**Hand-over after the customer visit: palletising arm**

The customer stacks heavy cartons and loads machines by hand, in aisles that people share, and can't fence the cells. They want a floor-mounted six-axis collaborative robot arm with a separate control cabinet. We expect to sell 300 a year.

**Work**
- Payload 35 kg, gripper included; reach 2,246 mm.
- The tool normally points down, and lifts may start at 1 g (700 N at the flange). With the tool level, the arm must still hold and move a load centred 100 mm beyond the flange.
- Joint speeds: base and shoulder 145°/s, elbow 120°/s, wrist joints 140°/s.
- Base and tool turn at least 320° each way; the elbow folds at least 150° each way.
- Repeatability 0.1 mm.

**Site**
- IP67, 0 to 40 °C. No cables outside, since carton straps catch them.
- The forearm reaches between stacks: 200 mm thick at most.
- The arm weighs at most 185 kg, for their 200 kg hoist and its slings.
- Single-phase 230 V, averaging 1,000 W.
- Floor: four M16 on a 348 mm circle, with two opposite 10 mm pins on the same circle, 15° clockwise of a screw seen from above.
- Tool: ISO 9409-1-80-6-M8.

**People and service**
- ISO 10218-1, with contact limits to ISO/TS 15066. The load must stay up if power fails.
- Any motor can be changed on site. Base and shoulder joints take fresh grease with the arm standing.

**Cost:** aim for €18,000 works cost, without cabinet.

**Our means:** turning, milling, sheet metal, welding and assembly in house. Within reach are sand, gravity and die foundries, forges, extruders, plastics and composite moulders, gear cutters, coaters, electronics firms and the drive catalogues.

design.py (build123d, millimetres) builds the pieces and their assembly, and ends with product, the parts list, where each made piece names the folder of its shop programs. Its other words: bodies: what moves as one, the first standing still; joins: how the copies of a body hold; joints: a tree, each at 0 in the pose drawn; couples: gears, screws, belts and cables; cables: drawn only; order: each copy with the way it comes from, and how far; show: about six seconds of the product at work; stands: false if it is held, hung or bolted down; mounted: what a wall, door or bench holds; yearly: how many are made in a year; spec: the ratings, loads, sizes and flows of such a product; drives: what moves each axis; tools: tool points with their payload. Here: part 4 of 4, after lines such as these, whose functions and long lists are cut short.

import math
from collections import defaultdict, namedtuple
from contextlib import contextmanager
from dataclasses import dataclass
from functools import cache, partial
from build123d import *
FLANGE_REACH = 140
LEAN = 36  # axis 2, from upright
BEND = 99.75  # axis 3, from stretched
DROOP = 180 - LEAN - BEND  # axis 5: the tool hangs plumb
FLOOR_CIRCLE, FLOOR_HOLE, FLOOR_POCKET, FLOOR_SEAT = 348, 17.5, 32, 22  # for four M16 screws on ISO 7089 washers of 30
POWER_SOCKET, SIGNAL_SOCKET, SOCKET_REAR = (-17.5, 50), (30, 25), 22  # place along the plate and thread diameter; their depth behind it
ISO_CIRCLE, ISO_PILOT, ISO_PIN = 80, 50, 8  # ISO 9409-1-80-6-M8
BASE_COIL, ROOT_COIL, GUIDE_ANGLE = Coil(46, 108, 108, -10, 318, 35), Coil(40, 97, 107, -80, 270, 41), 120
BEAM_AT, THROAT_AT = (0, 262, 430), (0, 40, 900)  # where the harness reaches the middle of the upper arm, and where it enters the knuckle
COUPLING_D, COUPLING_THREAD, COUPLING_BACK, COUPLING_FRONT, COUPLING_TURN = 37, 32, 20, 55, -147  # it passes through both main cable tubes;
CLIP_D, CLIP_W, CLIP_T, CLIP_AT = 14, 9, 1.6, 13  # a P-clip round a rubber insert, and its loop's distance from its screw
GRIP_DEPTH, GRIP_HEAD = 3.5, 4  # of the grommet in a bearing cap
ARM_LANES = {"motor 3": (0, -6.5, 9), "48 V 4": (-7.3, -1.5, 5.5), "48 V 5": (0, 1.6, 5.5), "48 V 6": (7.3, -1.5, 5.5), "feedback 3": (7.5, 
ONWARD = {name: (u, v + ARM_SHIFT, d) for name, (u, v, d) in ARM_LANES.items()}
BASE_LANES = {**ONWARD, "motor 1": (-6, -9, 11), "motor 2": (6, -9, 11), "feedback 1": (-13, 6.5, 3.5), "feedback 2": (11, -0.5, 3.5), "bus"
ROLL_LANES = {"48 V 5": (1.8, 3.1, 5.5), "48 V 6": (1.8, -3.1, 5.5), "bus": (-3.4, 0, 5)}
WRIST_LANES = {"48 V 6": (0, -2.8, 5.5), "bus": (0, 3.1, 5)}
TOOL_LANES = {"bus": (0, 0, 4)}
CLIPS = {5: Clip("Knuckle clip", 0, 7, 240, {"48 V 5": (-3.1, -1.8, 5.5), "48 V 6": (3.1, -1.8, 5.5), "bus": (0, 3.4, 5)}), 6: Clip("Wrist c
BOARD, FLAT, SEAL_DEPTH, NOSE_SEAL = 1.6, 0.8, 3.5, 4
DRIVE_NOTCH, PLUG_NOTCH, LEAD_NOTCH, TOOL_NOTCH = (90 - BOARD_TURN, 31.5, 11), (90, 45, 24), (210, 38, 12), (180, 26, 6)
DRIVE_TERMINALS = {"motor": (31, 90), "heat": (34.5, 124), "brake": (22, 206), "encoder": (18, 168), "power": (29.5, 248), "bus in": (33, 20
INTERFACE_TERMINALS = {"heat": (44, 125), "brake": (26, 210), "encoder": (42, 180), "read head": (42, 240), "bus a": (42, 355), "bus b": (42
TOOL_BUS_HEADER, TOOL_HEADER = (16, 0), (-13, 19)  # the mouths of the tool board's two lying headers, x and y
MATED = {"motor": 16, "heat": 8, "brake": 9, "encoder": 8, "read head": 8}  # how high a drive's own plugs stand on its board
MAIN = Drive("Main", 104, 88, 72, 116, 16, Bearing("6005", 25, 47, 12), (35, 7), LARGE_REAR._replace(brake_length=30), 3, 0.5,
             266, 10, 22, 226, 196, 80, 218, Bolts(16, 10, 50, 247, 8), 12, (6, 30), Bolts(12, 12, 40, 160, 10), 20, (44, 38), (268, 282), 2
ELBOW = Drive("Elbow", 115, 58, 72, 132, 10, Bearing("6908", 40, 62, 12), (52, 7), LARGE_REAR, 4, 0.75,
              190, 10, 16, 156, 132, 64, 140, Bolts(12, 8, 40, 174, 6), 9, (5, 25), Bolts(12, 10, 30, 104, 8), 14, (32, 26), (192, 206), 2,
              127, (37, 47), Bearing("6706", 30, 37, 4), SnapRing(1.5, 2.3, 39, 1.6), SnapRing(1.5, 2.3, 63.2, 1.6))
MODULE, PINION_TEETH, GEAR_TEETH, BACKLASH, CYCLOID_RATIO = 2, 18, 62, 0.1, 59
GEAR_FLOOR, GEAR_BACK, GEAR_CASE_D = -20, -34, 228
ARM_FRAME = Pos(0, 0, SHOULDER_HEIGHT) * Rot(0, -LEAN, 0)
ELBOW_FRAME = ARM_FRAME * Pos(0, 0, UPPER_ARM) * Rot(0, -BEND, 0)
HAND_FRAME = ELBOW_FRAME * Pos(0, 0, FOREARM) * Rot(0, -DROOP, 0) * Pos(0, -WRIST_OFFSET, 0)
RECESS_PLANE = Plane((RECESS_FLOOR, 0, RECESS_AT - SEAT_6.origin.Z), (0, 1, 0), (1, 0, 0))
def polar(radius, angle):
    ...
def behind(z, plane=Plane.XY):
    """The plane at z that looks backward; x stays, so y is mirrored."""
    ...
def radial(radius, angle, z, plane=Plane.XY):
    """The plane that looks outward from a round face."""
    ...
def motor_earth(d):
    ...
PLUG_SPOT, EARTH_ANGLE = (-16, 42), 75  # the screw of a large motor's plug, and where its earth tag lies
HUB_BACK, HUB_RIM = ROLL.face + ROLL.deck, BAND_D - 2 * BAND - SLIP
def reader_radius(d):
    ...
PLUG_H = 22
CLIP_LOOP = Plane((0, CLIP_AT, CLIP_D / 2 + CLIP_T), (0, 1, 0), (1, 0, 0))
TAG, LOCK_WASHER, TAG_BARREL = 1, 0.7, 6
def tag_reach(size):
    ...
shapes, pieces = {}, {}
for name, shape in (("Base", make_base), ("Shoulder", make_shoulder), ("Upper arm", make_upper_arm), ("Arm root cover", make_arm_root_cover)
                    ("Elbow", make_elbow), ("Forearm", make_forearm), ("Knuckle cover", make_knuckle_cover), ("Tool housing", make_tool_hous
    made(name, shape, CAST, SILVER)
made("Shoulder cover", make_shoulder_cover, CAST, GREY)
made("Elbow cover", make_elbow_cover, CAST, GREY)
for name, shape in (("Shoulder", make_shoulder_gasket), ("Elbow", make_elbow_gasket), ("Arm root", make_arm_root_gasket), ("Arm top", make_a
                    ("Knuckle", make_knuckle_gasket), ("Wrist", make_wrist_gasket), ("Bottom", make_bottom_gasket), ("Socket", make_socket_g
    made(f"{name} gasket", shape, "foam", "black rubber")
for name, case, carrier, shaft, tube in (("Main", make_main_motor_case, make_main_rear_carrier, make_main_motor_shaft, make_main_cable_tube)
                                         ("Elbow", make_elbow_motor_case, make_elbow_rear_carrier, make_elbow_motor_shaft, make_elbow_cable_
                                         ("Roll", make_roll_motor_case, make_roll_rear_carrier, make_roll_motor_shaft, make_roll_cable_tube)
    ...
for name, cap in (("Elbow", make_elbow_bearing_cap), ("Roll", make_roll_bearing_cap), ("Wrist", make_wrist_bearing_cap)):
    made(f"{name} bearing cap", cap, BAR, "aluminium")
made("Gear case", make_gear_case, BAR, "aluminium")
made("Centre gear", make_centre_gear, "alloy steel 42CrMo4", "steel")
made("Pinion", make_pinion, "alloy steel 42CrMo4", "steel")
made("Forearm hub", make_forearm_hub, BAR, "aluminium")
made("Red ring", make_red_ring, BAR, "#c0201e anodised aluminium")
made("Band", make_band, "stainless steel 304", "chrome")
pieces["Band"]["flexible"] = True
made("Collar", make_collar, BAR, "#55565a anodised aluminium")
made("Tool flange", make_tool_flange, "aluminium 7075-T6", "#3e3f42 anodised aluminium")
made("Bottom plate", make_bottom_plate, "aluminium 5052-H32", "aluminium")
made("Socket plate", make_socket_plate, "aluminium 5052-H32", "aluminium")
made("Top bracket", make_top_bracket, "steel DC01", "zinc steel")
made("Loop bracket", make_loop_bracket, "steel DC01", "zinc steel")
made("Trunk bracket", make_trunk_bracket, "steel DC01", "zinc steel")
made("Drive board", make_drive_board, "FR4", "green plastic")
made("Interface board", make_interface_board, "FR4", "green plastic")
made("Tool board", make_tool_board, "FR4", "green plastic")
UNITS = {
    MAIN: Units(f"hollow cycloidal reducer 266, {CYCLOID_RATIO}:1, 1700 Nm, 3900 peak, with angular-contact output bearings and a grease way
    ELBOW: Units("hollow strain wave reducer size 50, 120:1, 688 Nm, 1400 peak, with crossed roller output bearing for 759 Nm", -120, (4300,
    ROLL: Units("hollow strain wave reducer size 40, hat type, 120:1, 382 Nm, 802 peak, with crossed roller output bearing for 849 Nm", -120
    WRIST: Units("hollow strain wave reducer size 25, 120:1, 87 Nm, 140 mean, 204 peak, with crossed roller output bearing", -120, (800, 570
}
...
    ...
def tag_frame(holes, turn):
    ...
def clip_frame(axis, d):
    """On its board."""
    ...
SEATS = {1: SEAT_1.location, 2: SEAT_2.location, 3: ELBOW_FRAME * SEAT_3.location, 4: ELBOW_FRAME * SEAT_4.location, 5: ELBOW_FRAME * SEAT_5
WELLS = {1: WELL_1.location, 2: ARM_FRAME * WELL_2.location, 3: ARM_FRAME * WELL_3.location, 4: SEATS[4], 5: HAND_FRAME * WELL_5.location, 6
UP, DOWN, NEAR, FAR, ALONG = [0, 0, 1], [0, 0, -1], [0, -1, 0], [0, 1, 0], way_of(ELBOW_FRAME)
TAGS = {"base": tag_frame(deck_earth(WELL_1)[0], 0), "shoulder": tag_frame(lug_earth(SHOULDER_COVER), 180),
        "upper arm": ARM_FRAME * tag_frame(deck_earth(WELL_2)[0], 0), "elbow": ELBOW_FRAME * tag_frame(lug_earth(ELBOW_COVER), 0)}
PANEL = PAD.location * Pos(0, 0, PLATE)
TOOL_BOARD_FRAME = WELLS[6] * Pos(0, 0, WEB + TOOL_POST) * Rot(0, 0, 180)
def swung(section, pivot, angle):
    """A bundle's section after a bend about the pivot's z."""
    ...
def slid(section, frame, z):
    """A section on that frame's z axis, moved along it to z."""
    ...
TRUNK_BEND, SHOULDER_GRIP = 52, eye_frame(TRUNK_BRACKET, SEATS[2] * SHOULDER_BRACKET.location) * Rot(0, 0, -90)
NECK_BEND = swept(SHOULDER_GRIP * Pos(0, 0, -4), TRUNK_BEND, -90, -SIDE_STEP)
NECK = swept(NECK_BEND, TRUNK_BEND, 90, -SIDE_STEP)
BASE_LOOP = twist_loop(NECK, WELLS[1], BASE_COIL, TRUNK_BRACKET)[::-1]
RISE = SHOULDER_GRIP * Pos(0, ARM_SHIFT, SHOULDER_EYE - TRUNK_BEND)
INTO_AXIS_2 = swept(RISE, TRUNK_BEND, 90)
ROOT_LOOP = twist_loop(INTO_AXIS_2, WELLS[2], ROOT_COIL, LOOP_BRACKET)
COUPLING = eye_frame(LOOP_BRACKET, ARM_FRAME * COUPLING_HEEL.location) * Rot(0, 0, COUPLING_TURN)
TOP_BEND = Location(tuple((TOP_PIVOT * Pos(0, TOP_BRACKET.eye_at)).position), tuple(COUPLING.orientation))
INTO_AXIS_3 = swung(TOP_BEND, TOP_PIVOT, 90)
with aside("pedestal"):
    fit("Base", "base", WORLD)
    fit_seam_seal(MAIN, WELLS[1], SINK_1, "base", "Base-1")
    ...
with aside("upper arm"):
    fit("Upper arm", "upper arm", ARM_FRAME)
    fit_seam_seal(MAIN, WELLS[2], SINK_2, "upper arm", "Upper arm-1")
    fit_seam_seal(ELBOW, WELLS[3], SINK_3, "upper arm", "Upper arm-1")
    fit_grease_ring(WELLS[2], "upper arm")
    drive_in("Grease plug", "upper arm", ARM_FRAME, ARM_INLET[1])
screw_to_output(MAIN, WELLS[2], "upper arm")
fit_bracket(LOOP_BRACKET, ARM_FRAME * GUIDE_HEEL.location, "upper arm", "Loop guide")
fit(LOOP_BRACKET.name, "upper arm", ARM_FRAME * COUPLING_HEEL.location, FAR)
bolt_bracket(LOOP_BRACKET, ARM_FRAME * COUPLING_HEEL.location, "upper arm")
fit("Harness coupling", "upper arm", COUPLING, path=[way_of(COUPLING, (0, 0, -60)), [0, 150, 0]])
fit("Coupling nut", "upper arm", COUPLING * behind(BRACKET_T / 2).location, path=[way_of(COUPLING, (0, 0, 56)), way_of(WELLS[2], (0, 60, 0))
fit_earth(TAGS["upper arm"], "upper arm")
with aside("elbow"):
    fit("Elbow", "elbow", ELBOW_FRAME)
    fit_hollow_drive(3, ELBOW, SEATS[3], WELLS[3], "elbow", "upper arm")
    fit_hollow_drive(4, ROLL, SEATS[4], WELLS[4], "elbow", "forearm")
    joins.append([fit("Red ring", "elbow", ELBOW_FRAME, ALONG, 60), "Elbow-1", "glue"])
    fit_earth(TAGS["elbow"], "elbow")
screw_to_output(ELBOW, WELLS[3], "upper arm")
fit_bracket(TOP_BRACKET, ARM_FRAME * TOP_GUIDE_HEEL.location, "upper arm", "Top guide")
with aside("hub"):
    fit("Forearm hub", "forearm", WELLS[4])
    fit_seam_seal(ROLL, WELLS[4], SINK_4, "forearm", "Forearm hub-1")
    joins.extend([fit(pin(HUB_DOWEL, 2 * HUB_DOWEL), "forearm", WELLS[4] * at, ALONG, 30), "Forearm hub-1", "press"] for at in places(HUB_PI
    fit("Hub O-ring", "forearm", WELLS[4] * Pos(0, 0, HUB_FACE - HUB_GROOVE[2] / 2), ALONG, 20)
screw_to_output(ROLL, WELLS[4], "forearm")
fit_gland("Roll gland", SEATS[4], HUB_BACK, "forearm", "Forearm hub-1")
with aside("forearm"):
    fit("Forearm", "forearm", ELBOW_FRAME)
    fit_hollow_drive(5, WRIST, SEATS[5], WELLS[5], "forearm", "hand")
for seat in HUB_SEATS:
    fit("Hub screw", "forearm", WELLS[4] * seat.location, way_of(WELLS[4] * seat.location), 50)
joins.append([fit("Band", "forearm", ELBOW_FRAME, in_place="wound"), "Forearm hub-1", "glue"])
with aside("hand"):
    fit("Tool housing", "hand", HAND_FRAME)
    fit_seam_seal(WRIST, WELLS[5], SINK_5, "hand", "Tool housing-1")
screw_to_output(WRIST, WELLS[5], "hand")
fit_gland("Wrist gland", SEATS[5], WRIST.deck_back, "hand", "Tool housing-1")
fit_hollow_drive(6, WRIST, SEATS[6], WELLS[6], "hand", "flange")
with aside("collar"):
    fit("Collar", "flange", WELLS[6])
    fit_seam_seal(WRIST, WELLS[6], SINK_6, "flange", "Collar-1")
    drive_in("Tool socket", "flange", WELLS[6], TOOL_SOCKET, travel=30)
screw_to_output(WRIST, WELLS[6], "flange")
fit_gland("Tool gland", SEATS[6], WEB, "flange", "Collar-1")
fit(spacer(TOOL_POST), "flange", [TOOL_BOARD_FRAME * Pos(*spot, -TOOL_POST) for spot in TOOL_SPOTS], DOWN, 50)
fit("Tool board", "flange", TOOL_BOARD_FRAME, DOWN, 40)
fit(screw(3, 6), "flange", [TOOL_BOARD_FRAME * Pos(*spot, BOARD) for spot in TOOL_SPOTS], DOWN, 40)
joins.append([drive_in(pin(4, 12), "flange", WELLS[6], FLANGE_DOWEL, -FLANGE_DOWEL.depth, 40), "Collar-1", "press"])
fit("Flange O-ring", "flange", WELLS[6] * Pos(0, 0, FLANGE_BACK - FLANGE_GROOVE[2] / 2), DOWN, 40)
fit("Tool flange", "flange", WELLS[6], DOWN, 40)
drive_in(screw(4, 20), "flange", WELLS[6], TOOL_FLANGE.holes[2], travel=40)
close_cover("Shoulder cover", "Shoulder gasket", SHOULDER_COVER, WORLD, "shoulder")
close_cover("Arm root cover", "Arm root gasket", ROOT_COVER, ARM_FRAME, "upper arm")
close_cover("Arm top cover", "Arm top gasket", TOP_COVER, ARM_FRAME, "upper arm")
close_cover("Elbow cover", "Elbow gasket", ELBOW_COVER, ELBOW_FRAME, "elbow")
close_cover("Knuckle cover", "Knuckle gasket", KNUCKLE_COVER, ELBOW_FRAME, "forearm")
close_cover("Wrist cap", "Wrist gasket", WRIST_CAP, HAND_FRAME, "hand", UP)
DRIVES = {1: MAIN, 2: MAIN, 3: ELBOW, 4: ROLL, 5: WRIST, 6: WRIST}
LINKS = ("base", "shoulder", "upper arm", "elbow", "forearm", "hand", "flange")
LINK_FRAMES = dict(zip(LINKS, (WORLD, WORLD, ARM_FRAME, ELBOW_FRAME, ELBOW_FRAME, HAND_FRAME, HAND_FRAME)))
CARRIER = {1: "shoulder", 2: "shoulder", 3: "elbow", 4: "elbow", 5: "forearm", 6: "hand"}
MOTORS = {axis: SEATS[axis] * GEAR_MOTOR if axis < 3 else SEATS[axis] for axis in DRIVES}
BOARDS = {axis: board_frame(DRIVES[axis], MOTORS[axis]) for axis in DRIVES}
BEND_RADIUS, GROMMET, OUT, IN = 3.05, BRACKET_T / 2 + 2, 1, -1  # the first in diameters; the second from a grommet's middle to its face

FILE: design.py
# A free run between two held places: how far it goes straight on, its corners in its link's frame, and how far before its end it is straight again
LOOPS = {
    "motor 1": (20, (58, -30, 498), 30),
    "feedback 1 from socket": (28, 22),
    "feedback 1": (44, 23),
    "motor 2": (17, (83, -42, 500), 65),
    "feedback 2 from socket": (6, (53, 63, 86), 11),
    "feedback 2": (41, (-63, -66, 509), 19),
    "motor 3": (15, (-14, -88, 22), (60, -93, 34), 19),
    "feedback 3 from socket": (8, (43, 97, 78), 4),
    "feedback 3": (3, (4, -68, 13), 16),
    "48 V 4": (16, (-54, -58, 5), 26),
    "48 V 5 to axis 4": (19, (-3, -57, 42), 15),
    "48 V 5 to clip 5": (5, 5),
    "48 V 5": (10, (14, 75, 1034), 44),
    "48 V 6 to axis 4": (20, (27, -55, 35), 10),
    "48 V 6 to clip 5": (3, (14, 33, 957), 7),
    "48 V 6 to axis 5": (12, (15, 72, 1077), (-21, 79, 1044), 9),
    "48 V 6 to clip 6": (18, (29, 37, 2), 18),
    "48 V 6": (16, 31),
    "bus from socket": (27, 6),
    "bus 1": (37, 45),
    "bus 2": (23, 29),
    "bus to axis 2": (47, (106, -13, 397), 57),
    "bus 3": (5, (-11, -60, 3), 44),
    "bus 4": (30, (4, -78, 5), 18),
    "bus to axis 4": (57, (-19, -45, 65), 11),
    "bus to clip 5": (30, (9, 61, 977), 11),
    "bus 5": (7, (40, 67, 1032), (14, 73, 1081), 27),
    "bus to axis 5": (28, (-1, 78, 1013), 6),
    "bus to clip 6": (19, 15),
    "bus 6": (13, 26),
    "tool bus to clip 6": (21, 5),
    "tool bus to axis 6": (15, (-3, 42, -40), 19),
    "earth of base": (28, 9),
    "earth to axis 1": (20, 4),
    "earth of shoulder": (7, (84, -29, 493), 25),
    "earth to axis 2": (19, (57, -120, 444), (61, -34, 366), 58),
    "earth of arm": (8, (-118, 290, 97), 21),
    "earth up the arm": (16, (-25, 255, 335), 4),
    "earth of elbow": (6, (-10, -53, 12), 15),
    "read head 1": (6, (-76, 24, 416), 23),
    "read head 2": (8, (95, -50, 464), 35),
}
Stop = namedtuple("Stop", "body point way")
cables = []


def stop(body, frame, x=0, y=0, z=0, way=OUT):
    """A place that a cable passes along its frame's z, or against it."""
    return Stop(body, (frame * Pos(x, y, z)).position, Vector(way_of(frame, (0, 0, way))))


def loop(d, start, end, out, *rest):
    """The stops at both ends of each bend of a free run."""
    corners = [(LINK_FRAMES[start.body] * Pos(*corner)).position for corner in rest[:-1]]
    points = [start.point, start.point + start.way * out, *corners, end.point - end.way * rest[-1], end.point]
    ways, stops = [(b - a).normalized() for a, b in zip(points, points[1:])], []
    for point, before, after in zip(points[1:], ways, ways[1:]):
        reach = BEND_RADIUS * d * math.tan(math.radians(before.get_angle(after)) / 2)
        stops += [Stop(start.body, point - before * reach, before), Stop(start.body, point + after * reach, after)]
    return stops


def cable(d, colour, *route):
    """route: stops, and between two of them a free run or its name."""
    stops = []
    for k, step in enumerate(route):
        stops += [step] if isinstance(step, Stop) else loop(d, route[k - 1], route[k + 1], *LOOPS.get(step, step))
    kept = [this for this, last in zip(stops, [None, *stops]) if not last or (this.point - last.point).length > 0.5]
    cables.append({"d": d, "finish": f"{colour} rubber", "through": [[body, [round(v, 4) for v in point], [round(v, 5) for v in way]] for body, point, way in kept]})


def on(body, *sections):
    return [(body, section) for section in sections]


def along(sections, lane):
    return [stop(body, section, *lane[:2]) for body, section in sections]


# The power lines leave their socket as they lie in the trunk, and bend toward the base's bracket
POWER_REAR, SOCKET_BEND = PANEL * Pos(POWER_SOCKET[0], 0, -SOCKET_REAR), 56
LEAVING = Pos(POWER_REAR.position) * Rot(0, 0, BASE_COIL.end - 270) * Location((0, 0, 0), tuple(BASE_LOOP[0].orientation))
FROM_SOCKET = on("base", LEAVING, swung(LEAVING, POWER_REAR * Pos(TRUNK_BEND, 0) * Rot(90, 0, 0), SOCKET_BEND))
SIGNAL_SPOTS = {"bus": (3, -4), "feedback 1": (6, 3), "feedback 2": (-5, 4), "feedback 3": (0, 7)}
THROUGH_SHOULDER = on("shoulder", SHOULDER_GRIP * Pos(0, 0, -4), SHOULDER_GRIP * Pos(0, 0, GROMMET))
TRUNK = [*on("base", BASE_LOOP[0] * Pos(0, 0, -GROMMET), *BASE_LOOP), *on("shoulder", NECK, NECK_BEND), *THROUGH_SHOULDER]
ARM_ROOT = [*on("shoulder", RISE, INTO_AXIS_2), *on("upper arm", *ROOT_LOOP)]
BEAM = ARM_FRAME * Pos(*BEAM_AT) * Location((0, 0, 0), tuple((ARM_FRAME.inverse() * COUPLING).orientation))
ARM_TOP = [*on("upper arm", BEAM, TOP_BEND * Pos(0, 0, -130), TOP_BEND, INTO_AXIS_3), *on("elbow", *(slid(INTO_AXIS_3, SEATS[3], ELBOW.neck_end + z) for z in (GRIP_DEPTH, -GRIP_HEAD)))]
PAST_COUPLING = on("upper arm", COUPLING * Pos(0, 0, COUPLING_FRONT))


def from_socket(name):
    """From its socket to the shoulder's grommet."""
    if name not in SIGNAL_SPOTS:
        return along(FROM_SOCKET + TRUNK, BASE_LANES[name])
    return [stop("base", PANEL * Pos(SIGNAL_SOCKET[0], 0), *SIGNAL_SPOTS[name], -SOCKET_REAR, IN), f"{name} from socket", *along(TRUNK, BASE_LANES[name])]


def to_elbow(name, colour, *before):
    """Lays a line up to the harness coupling, and gives its way from there through axis 3."""
    cable(ARM_LANES[name][2], colour, *(before or from_socket(name)), *along(ARM_ROOT, ARM_LANES[name]))
    return along(PAST_COUPLING + ARM_TOP, ARM_LANES[name])


def at_board(axis, name, way=IN):
    return stop(CARRIER[axis], BOARDS[axis], *polar(*(INTERFACE_TERMINALS if DRIVES[axis].mains else DRIVE_TERMINALS)[name]), BOARD, way)


def at_rear(axis, z, x, y):
    """A lead that leaves a motor's part at z, toward its board."""
    return stop(CARRIER[axis], MOTORS[axis] * behind(z).location, x, y)


def own_lead(d, colour, axis, name, z, spot):
    """Comes up through a notch of its board, and arches over into its plug."""
    top = MATED[name] + BEND_RADIUS * d
    cable(d, colour, at_rear(axis, z, *spot), (z - DRIVES[axis].board_at + BOARD + top, top), at_board(axis, name))


def at_plug(axis):
    return stop(CARRIER[axis], MOTORS[axis] * behind(DRIVES[axis].brake_end).location, 0, 47, PLUG_H, IN)


def at_tag(name, way, side=0):
    return stop(name, TAGS[name], tag_reach(6), 1.9 * side, LOCK_WASHER + TAG_BARREL, way)


def in_clip(axis, name, way=OUT):
    section = BOARDS[axis] * clip_frame(axis, DRIVES[axis]) * CLIP_LOOP.location
    return [stop(CARRIER[axis], section, *CLIPS[axis].lanes[name][:2], way * z, way) for z in (-CLIP_W / 2, CLIP_W / 2)]


def through_drive(axis, lane):
    """From a bearing cap through its cable tube to the tube's mouth in the next link."""
    d = DRIVES[axis]
    return [*(stop(CARRIER[axis], SEATS[axis], *lane[:2], d.neck_end + z) for z in (-GRIP_HEAD, GRIP_DEPTH)), stop(LINKS[axis], SEATS[axis], *lane[:2], d.face - 2)]


def to_knuckle(name):
    throat = ELBOW_FRAME * Pos(*THROAT_AT) * Rot(0, 0, 90)
    return [f"{name} to axis 4", *through_drive(4, ROLL_LANES[name]), stop("forearm", SEATS[4], *ROLL_LANES[name][:2], HUB_BACK + 20), stop("forearm", throat, *ROLL_LANES[name][:2]), f"{name} to clip 5", *in_clip(5, name)]


# Motor cables and feedback pairs of axes 1, 2 and 3
for axis in (1, 2, 3):
    for name, colour, end in ((f"motor {axis}", "orange", at_plug(axis)), (f"feedback {axis}", "grey", at_board(axis, "feedback"))):
        cable(BASE_LANES[name][2], colour, *(to_elbow(name, colour) if axis == 3 else from_socket(name)), name, end)
# 48 V
cable(5.5, "red", *to_elbow("48 V 4", "red"), "48 V 4", at_board(4, "power"))
cable(5.5, "red", *to_elbow("48 V 5", "red"), *to_knuckle("48 V 5"), "48 V 5", at_board(5, "power"))
cable(5.5, "red", *to_elbow("48 V 6", "red"), *to_knuckle("48 V 6"), "48 V 6 to axis 5",
      *through_drive(5, WRIST_LANES["48 V 6"]), "48 V 6 to clip 6", *in_clip(6, "48 V 6", IN), "48 V 6", at_board(6, "power"))
# Joint bus with 24 V
cable(6, "violet", *from_socket("bus"), "bus 1", at_board(1, "bus b"))
cable(6, "violet", at_board(1, "bus a", OUT), "bus 2", at_board(2, "bus a"))
cable(6, "violet", *to_elbow("bus", "violet", at_board(2, "bus b", OUT), "bus to axis 2", *along(THROUGH_SHOULDER, ONWARD["bus"])), "bus 3", at_board(3, "bus a"))
cable(5, "violet", at_board(3, "bus b", OUT), "bus 4", at_board(4, "bus in"))
cable(5, "violet", at_board(4, "bus out", OUT), *to_knuckle("bus"), "bus 5", at_board(5, "bus in"))
cable(5, "violet", at_board(5, "bus out", OUT), "bus to axis 5", *through_drive(5, WRIST_LANES["bus"]), "bus to clip 6", *in_clip(6, "bus", IN), "bus 6", at_board(6, "bus in"))
cable(4, "violet", at_board(6, "bus out", OUT), "tool bus to clip 6", *in_clip(6, "tool bus"), "tool bus to axis 6", *through_drive(6, TOOL_LANES["bus"]),
      stop("flange", TOOL_BOARD_FRAME, z=BOARD + 3 - 4 * BEND_RADIUS), stop("flange", TOOL_BOARD_FRAME * radial(4 * BEND_RADIUS, 0, BOARD + 3).location), stop("flange", TOOL_BOARD_FRAME * radial(*TOOL_BUS_HEADER, BOARD + 3).location))
# The tool socket comes wired: its lead rises through the notch in the board's rim, and turns into its header on the open face
TOOL_LEAD = TOOL_BOARD_FRAME * Pos(TOOL_HEADER[0], 0, BOARD + 2)
cable(3, "black", stop("flange", WELLS[6] * RECESS_PLANE.location, z=-10.5, way=IN), *(stop("flange", TOOL_LEAD * Rot(0, 90, 0), z=z) for z in (-TOOL_HEADER[0] - TOOL_NOTCH[1], -3 * BEND_RADIUS)),
      *(stop("flange", TOOL_LEAD * Rot(-90, 0, 0), z=z) for z in (3 * BEND_RADIUS, TOOL_HEADER[1])))
# Earth
cable(3.5, "green-yellow", stop("base", POWER_REAR, -4, 19, way=IN), "earth of base", at_tag("base", IN, 1))
cable(3.5, "green-yellow", at_tag("base", OUT, -1), "earth to axis 1", *along(TRUNK, BASE_LANES["earth"]), "earth of shoulder", at_tag("shoulder", IN, 1))
past_coupling, *up_the_arm = to_elbow("earth", "green-yellow", at_tag("shoulder", OUT, -1), "earth to axis 2", *along(THROUGH_SHOULDER, ONWARD["earth"]))
cable(3.5, "green-yellow", past_coupling, "earth of arm", at_tag("upper arm", IN, 1))
cable(3.5, "green-yellow", at_tag("upper arm", OUT, -1), "earth up the arm", *up_the_arm, "earth of elbow", at_tag("elbow", IN))
# Within each drive
for axis, d in DRIVES.items():
    lead, winding = d.rear.lead_at, d.stator_at - d.stack
    if d.mains:
        barrel = MOTORS[axis] * tag_frame(motor_earth(d), EARTH_ANGLE + 90) * Pos(tag_reach(4), 0)
        cable(d.rear.lead - 1.5, "black", at_rear(axis, winding, 0, lead), at_rear(axis, d.brake_end, 0, lead))
        cable(3.5, "green-yellow", *(stop(CARRIER[axis], barrel, z=z) for z in (LOCK_WASHER + TAG_BARREL, d.rear.brake_length)))
    else:
        own_lead(d.rear.lead - 1.5, "black", axis, "motor", winding, (0, lead))
    own_lead(1.2, "white", axis, "heat", d.brake_end - 3 * d.mains, (-11, lead + 1) if d.mains else (2.8, lead + 1))
    own_lead(2, "blue", axis, "brake", d.brake_end, polar(lead, LEAD_NOTCH[0]) if d.mains else (-3.3, lead + 1))
    for port, side in (("encoder", -1), ("read head", 1))[:1 + (axis == 3)]:
        own_lead(2, "grey", axis, port, d.reader_back, polar(reader_radius(d) - 0.5, LEAD_NOTCH[0] + 3 * side) if d.mains else (0, reader_radius(d) - 1))
for axis in (1, 2):
    cable(3, "grey", stop("shoulder", SEATS[axis], -40, 0, GEAR_BACK - 10, IN), f"read head {axis}", at_board(axis, "read head"))

def copies(name):
    shape = shapes[name]()
    return [frame * shape for frame in placed[name]]


if __name__ == "__main__":
    assembly = Compound(children=[
        *copies("Base"),  # Base
        *copies("Shoulder"),  # Shoulder
        *copies("Upper arm"),  # Upper arm
        *copies("Arm root cover"),  # Arm root cover
        *copies("Arm top cover"),  # Arm top cover
        *copies("Elbow"),  # Elbow
        *copies("Forearm"),  # Forearm
        *copies("Knuckle cover"),  # Knuckle cover
        *copies("Tool housing"),  # Tool housing
        *copies("Wrist cap"),  # Wrist cap
        *copies("Shoulder cover"),  # Shoulder cover
        *copies("Elbow cover"),  # Elbow cover
        *copies("Shoulder gasket"),  # Shoulder gasket
        *copies("Elbow gasket"),  # Elbow gasket
        *copies("Arm root gasket"),  # Arm root gasket
        *copies("Arm top gasket"),  # Arm top gasket
        *copies("Knuckle gasket"),  # Knuckle gasket
        *copies("Wrist gasket"),  # Wrist gasket
        *copies("Bottom gasket"),  # Bottom gasket
        *copies("Socket gasket"),  # Socket gasket
        *copies("Main motor case"),  # Main motor case
        *copies("Main rear carrier"),  # Main rear carrier
        *copies("Main motor shaft"),  # Main motor shaft
        *copies("Main cable tube"),  # Main cable tube
        *copies("Elbow motor case"),  # Elbow motor case
        *copies("Elbow rear carrier"),  # Elbow rear carrier
        *copies("Elbow motor shaft"),  # Elbow motor shaft
        *copies("Elbow cable tube"),  # Elbow cable tube
        *copies("Roll motor case"),  # Roll motor case
        *copies("Roll rear carrier"),  # Roll rear carrier
        *copies("Roll motor shaft"),  # Roll motor shaft
        *copies("Roll cable tube"),  # Roll cable tube
        *copies("Wrist motor case"),  # Wrist motor case
        *copies("Wrist rear carrier"),  # Wrist rear carrier
        *copies("Wrist motor shaft"),  # Wrist motor shaft
        *copies("Wrist cable tube"),  # Wrist cable tube
        *copies("Elbow bearing cap"),  # Elbow bearing cap
        *copies("Roll bearing cap"),  # Roll bearing cap
        *copies("Wrist bearing cap"),  # Wrist bearing cap
        *copies("Gear case"),  # Gear case
        *copies("Centre gear"),  # Centre gear
        *copies("Pinion"),  # Pinion
        *copies("Forearm hub"),  # Forearm hub
        *copies("Red ring"),  # Red ring
        *copies("Band"),  # Band
        *copies("Collar"),  # Collar
        *copies("Tool flange"),  # Tool flange
        *copies("Bottom plate"),  # Bottom plate
        *copies("Socket plate"),  # Socket plate
        *copies("Top bracket"),  # Top bracket
        *copies("Loop bracket"),  # Loop bracket
        *copies("Trunk bracket"),  # Trunk bracket
        *copies("Drive board"),  # Drive board
        *copies("Interface board"),  # Interface board
        *copies("Tool board"),  # Tool board
        *copies("Main reducer case"),  # Main reducer case
        *copies("Main reducer output"),  # Main reducer output
        *copies("Main reducer input"),  # Main reducer input
        *copies("Main stator"),  # Main stator
        *copies("Main rotor"),  # Main rotor
        *copies("Main brake"),  # Main brake
        *copies("Main brake disc"),  # Main brake disc
        *copies("Main bearing inner ring"),  # Main bearing inner ring
        *copies("Main bearing outer ring"),  # Main bearing outer ring
        *copies("Main wave spring"),  # Main wave spring
        *copies("Main motor encoder ring"),  # Main motor encoder ring
        *copies("Main joint encoder ring"),  # Main joint encoder ring
        *copies("Main encoder reader"),  # Main encoder reader
        *copies("Main shaft seal"),  # Main shaft seal
        *copies("Main seam seal"),  # Main seam seal
        *copies("Main lead bush"),  # Main lead bush
        *copies("Main O-ring"),  # Main O-ring
        *copies("Elbow reducer case"),  # Elbow reducer case
        *copies("Elbow reducer output"),  # Elbow reducer output
        *copies("Elbow reducer input"),  # Elbow reducer input
        *copies("Elbow stator"),  # Elbow stator
        *copies("Elbow rotor"),  # Elbow rotor
        *copies("Elbow brake"),  # Elbow brake
        *copies("Elbow brake disc"),  # Elbow brake disc
        *copies("Elbow bearing inner ring"),  # Elbow bearing inner ring
        *copies("Elbow bearing outer ring"),  # Elbow bearing outer ring
        *copies("Elbow wave spring"),  # Elbow wave spring
        *copies("Elbow motor encoder ring"),  # Elbow motor encoder ring
        *copies("Elbow joint encoder ring"),  # Elbow joint encoder ring
        *copies("Elbow encoder reader"),  # Elbow encoder reader
        *copies("Elbow shaft seal"),  # Elbow shaft seal
        *copies("Elbow seam seal"),  # Elbow seam seal
        *copies("Elbow lead bush"),  # Elbow lead bush
        *copies("Elbow nose seal"),  # Elbow nose seal
        *copies("Elbow tube bearing inner ring"),  # Elbow tube bearing inner ring
        *copies("Elbow tube bearing outer ring"),  # Elbow tube bearing outer ring
        *copies("Elbow snap ring"),  # Elbow snap ring
        *copies("Elbow bore snap ring"),  # Elbow bore snap ring
        *copies("Elbow O-ring"),  # Elbow O-ring
        *copies("Roll reducer case"),  # Roll reducer case
        *copies("Roll reducer output"),  # Roll reducer output
        *copies("Roll reducer input"),  # Roll reducer input
        *copies("Roll stator"),  # Roll stator
        *copies("Roll rotor"),  # Roll rotor
        *copies("Roll brake"),  # Roll brake
        *copies("Roll brake disc"),  # Roll brake disc
        *copies("Roll bearing inner ring"),  # Roll bearing inner ring
        *copies("Roll bearing outer ring"),  # Roll bearing outer ring
        *copies("Roll wave spring"),  # Roll wave spring
        *copies("Roll motor encoder ring"),  # Roll motor encoder ring
        *copies("Roll joint encoder ring"),  # Roll joint encoder ring
        *copies("Roll encoder reader"),  # Roll encoder reader
        *copies("Roll shaft seal"),  # Roll shaft seal
        *copies("Roll seam seal"),  # Roll seam seal
        *copies("Roll lead bush"),  # Roll lead bush
        *copies("Roll nose seal"),  # Roll nose seal
        *copies("Roll tube bearing inner ring"),  # Roll tube bearing inner ring
        *copies("Roll tube bearing outer ring"),  # Roll tube bearing outer ring
        *copies("Roll snap ring"),  # Roll snap ring
        *copies("Roll bore snap ring"),  # Roll bore snap ring
        *copies("Roll O-ring"),  # Roll O-ring
        *copies("Wrist reducer case"),  # Wrist reducer case
        *copies("Wrist reducer output"),  # Wrist reducer output
        *copies("Wrist reducer input"),  # Wrist reducer input
        *copies("Wrist stator"),  # Wrist stator
        *copies("Wrist rotor"),  # Wrist rotor
        *copies("Wrist brake"),  # Wrist brake
        *copies("Wrist brake disc"),  # Wrist brake disc
        *copies("Wrist bearing inner ring"),  # Wrist bearing inner ring
        *copies("Wrist bearing outer ring"),  # Wrist bearing outer ring
        *copies("Wrist wave spring"),  # Wrist wave spring
        *copies("Wrist motor encoder ring"),  # Wrist motor encoder ring
        *copies("Wrist joint encoder ring"),  # Wrist joint encoder ring
        *copies("Wrist encoder reader"),  # Wrist encoder reader
        *copies("Wrist shaft seal"),  # Wrist shaft seal
        *copies("Wrist seam seal"),  # Wrist seam seal
        *copies("Wrist lead bush"),  # Wrist lead bush
        *copies("Wrist nose seal"),  # Wrist nose seal
        *copies("Wrist tube bearing inner ring"),  # Wrist tube bearing inner ring
        *copies("Wrist tube bearing outer ring"),  # Wrist tube bearing outer ring
        *copies("Wrist snap ring"),  # Wrist snap ring
        *copies("Wrist bore snap ring"),  # Wrist bore snap ring
        *copies("Wrist O-ring"),  # Wrist O-ring
        *copies("Motor O-ring"),  # Motor O-ring
        *copies("Hub O-ring"),  # Hub O-ring
        *copies("Flange O-ring"),  # Flange O-ring
        *copies("Grease O-ring"),  # Grease O-ring
        *copies("Tube seal"),  # Tube seal
        *copies("Read head"),  # Read head
        *copies("Motor plug"),  # Motor plug
        *copies("Key"),  # Key
        *copies("Pinion washer"),  # Pinion washer
        *copies("Grease plug"),  # Grease plug
        *copies("Port plug"),  # Port plug
        *copies("Stator screw"),  # Stator screw
        *copies("Base grommet"),  # Base grommet
        *copies("Shoulder grommet"),  # Shoulder grommet
        *copies("Loop guide"),  # Loop guide
        *copies("Top guide"),  # Top guide
        *copies("Elbow grommet"),  # Elbow grommet
        *copies("Roll grommet"),  # Roll grommet
        *copies("Wrist grommet"),  # Wrist grommet
        *copies("Tool guide"),  # Tool guide
        *copies("Roll gland"),  # Roll gland
        *copies("Wrist gland"),  # Wrist gland
        *copies("Tool gland"),  # Tool gland
        *copies("Knuckle clip"),  # Knuckle clip
        *copies("Wrist clip"),  # Wrist clip
        *copies("Harness coupling"),  # Harness coupling
        *copies("Coupling nut"),  # Coupling nut
        *copies("Gap pad"),  # Gap pad
        *copies("Tool socket"),  # Tool socket
        *copies("Power socket"),  # Power socket
        *copies("Power socket nut"),  # Power socket nut
        *copies("Signal socket"),  # Signal socket
        *copies("Signal socket nut"),  # Signal socket nut
        *copies("Hub screw"),  # Hub screw
        *copies("Plate screw"),  # Plate screw
        *copies("Lock washer"),  # Lock washer
        *copies("Earth tag"),  # Earth tag
        *copies("Motor lock washer"),  # Motor lock washer
        *copies("Motor earth tag"),  # Motor earth tag
        *copies("Dowel 8x40"),  # Dowel 8x40
        *copies("Screw M6x25"),  # Screw M6x25
        *copies("Screw M6x30"),  # Screw M6x30
        *copies("Screw M3x16"),  # Screw M3x16
        *copies("Screw M10x50"),  # Screw M10x50
        *copies("Dowel 10x20"),  # Dowel 10x20
        *copies("Screw M3x20"),  # Screw M3x20
        *copies("Screw M4x8"),  # Screw M4x8
        *copies("Screw M4x40"),  # Screw M4x40
        *copies("Screw M3x10"),  # Screw M3x10
        *copies("Post 7"),  # Post 7
        *copies("Dowel 3x16"),  # Dowel 3x16
        *copies("Post 10"),  # Post 10
        *copies("Screw M3x6"),  # Screw M3x6
        *copies("Screw M6x16"),  # Screw M6x16
        *copies("Screw M5x20"),  # Screw M5x20
        *copies("Screw M4x10"),  # Screw M4x10
        *copies("Screw M6x10"),  # Screw M6x10
        *copies("Flange screw M12x40"),  # Flange screw M12x40
        *copies("Screw M4x20"),  # Screw M4x20
        *copies("Screw M4x35"),  # Screw M4x35
        *copies("Dowel 6x30"),  # Dowel 6x30
        *copies("Screw M5x25"),  # Screw M5x25
        *copies("Post 12"),  # Post 12
        *copies("Screw M8x40"),  # Screw M8x40
        *copies("Dowel 8x16"),  # Dowel 8x16
        *copies("Screw M3x12"),  # Screw M3x12
        *copies("Screw M3x25"),  # Screw M3x25
        *copies("Dowel 5x26"),  # Dowel 5x26
        *copies("Screw M4x25"),  # Screw M4x25
        *copies("Post 5"),  # Post 5
        *copies("Screw M3x5"),  # Screw M3x5
        *copies("Screw M6x40"),  # Screw M6x40
        *copies("Dowel 6x12"),  # Dowel 6x12
        *copies("Flange screw M10x30"),  # Flange screw M10x30
        *copies("Screw M8x35"),  # Screw M8x35
        *copies("Dowel 4x18"),  # Dowel 4x18
        *copies("Screw M4x16"),  # Screw M4x16
        *copies("Pillar 7"),  # Pillar 7
        *copies("Dowel 5x10"),  # Dowel 5x10
        *copies("Pillar 25"),  # Pillar 25
        *copies("Post 8"),  # Post 8
        *copies("Dowel 4x12"),  # Dowel 4x12
        *copies("Screw M5x16"),  # Screw M5x16
        *copies("Screw M4x12"),  # Screw M4x12
    ])

CENTRES = {1: point_of(SEATS[1], 0, 0, 0), **{axis: point_of(SEATS[axis], 0, 0, DRIVES[axis].face) for axis in range(2, 7)}}
# Direction, range from the stretched pose, angle as drawn, degrees a second, rated and peak torque.
# Rated stays within the motor's torque through its gearing, at 85 % on axes 1 and 2 and 72 % on the others, and within the reducer's. Peak is the reducer's; on axis 4, the drive board's.
# With the tool level, axis 5 moves 35 kg whose centre is 100 mm from the flange, and holds it at 175 mm; a load further out hangs plumb or is lighter.
AXES = {1: (UP, 360, 0, 163, 1650, 3900), 2: (NEAR, 360, LEAN, 163, 1650, 3900), 3: (NEAR, 168, BEND, 135, 688, 1400),
        4: (ALONG, 360, 0, 155, 178, 350), 5: (NEAR, 360, DROOP, 199, 87, 204), 6: (DOWN, 360, 0, 228, 87, 204)}
joints, couples, drives = [], [], []
for axis, (way, swing, drawn, speed, rated, peak) in AXES.items():
    name, ratio = f"axis {axis}", UNITS[DRIVES[axis]].ratio
    joints.append({"name": name, "type": "hinge", "on": LINKS[axis - 1], "moves": LINKS[axis], "at": CENTRES[axis], "axis": way, "range": [-swing - drawn, swing - drawn]})
    joints.append({"name": f"motor {axis}", "type": "hinge", "on": CARRIER[axis], "moves": f"motor {axis}", "at": point_of(MOTORS[axis], 0, 0, -DRIVES[axis].nose), "axis": way})
    couples.append({"follows": f"gear {axis}" if axis < 3 else f"motor {axis}", "drive": name, "ratio": -ratio if CARRIER[axis] == LINKS[axis] else ratio, "between": [copy["input", axis], copy["output", axis]], "unit": True})
    if axis < 3:
        joints.append({"name": f"gear {axis}", "type": "hinge", "on": "shoulder", "moves": f"gear {axis}", "at": point_of(SEATS[axis], 0, 0, MAIN.face / 2), "axis": way})
        couples.append({"follows": f"motor {axis}", "drive": f"gear {axis}", "ratio": -GEAR_TEETH / PINION_TEETH, "between": [copy["pinion", axis], copy["gear", axis]]})
    drives.append({"joint": name, "by": [copy["stator", axis], copy["rotor", axis]], "rated": rated, "peak": peak, "speed": speed, "brake": True})


def pose(*angles, seconds):
    return {"move": {f"axis {axis}": angle for axis, angle in zip(AXES, angles)}, "seconds": seconds}


product = {
    "name": "Six-axis collaborative robot arm, 35 kg",
    "yearly": 300,
    "pieces": pieces,
    "bodies": dict(bodies),
    "joins": joins,
    "joints": joints,
    "couples": couples,
    "drives": drives,
    "tools": [{"on": "Tool flange-1", "at": point_of(HAND_FRAME, 0, 0, FLANGE_REACH), "payload_kg": 35}],
    "cables": cables,
    "order": order,
    "show": [pose(0, 16, -12, 0, -4, 0, seconds=0.8), pose(0, -16, -20, 0, 36, 0, seconds=0.9), pose(-120, -10, -45, 60, 20, 180, seconds=1.5),
             pose(-170, 22, -30, 0, 8, 360, seconds=1.2), pose(0, 0, 0, 0, 0, 0, seconds=1.7)],
    "stands": False,
    "mounted": ["Base-1"],
    "spec": {"grams": 165000, "ip": 67, "watts": 1000, "loads": [{"on": "Tool flange-1", "newtons": 700, "way": DOWN}],  # the payload, lifted at 1 g
             "mates": [["Tool flange-1", f"PCD {ISO_CIRCLE}"], ["Base-1", f"PCD {FLOOR_CIRCLE}"]]},
}
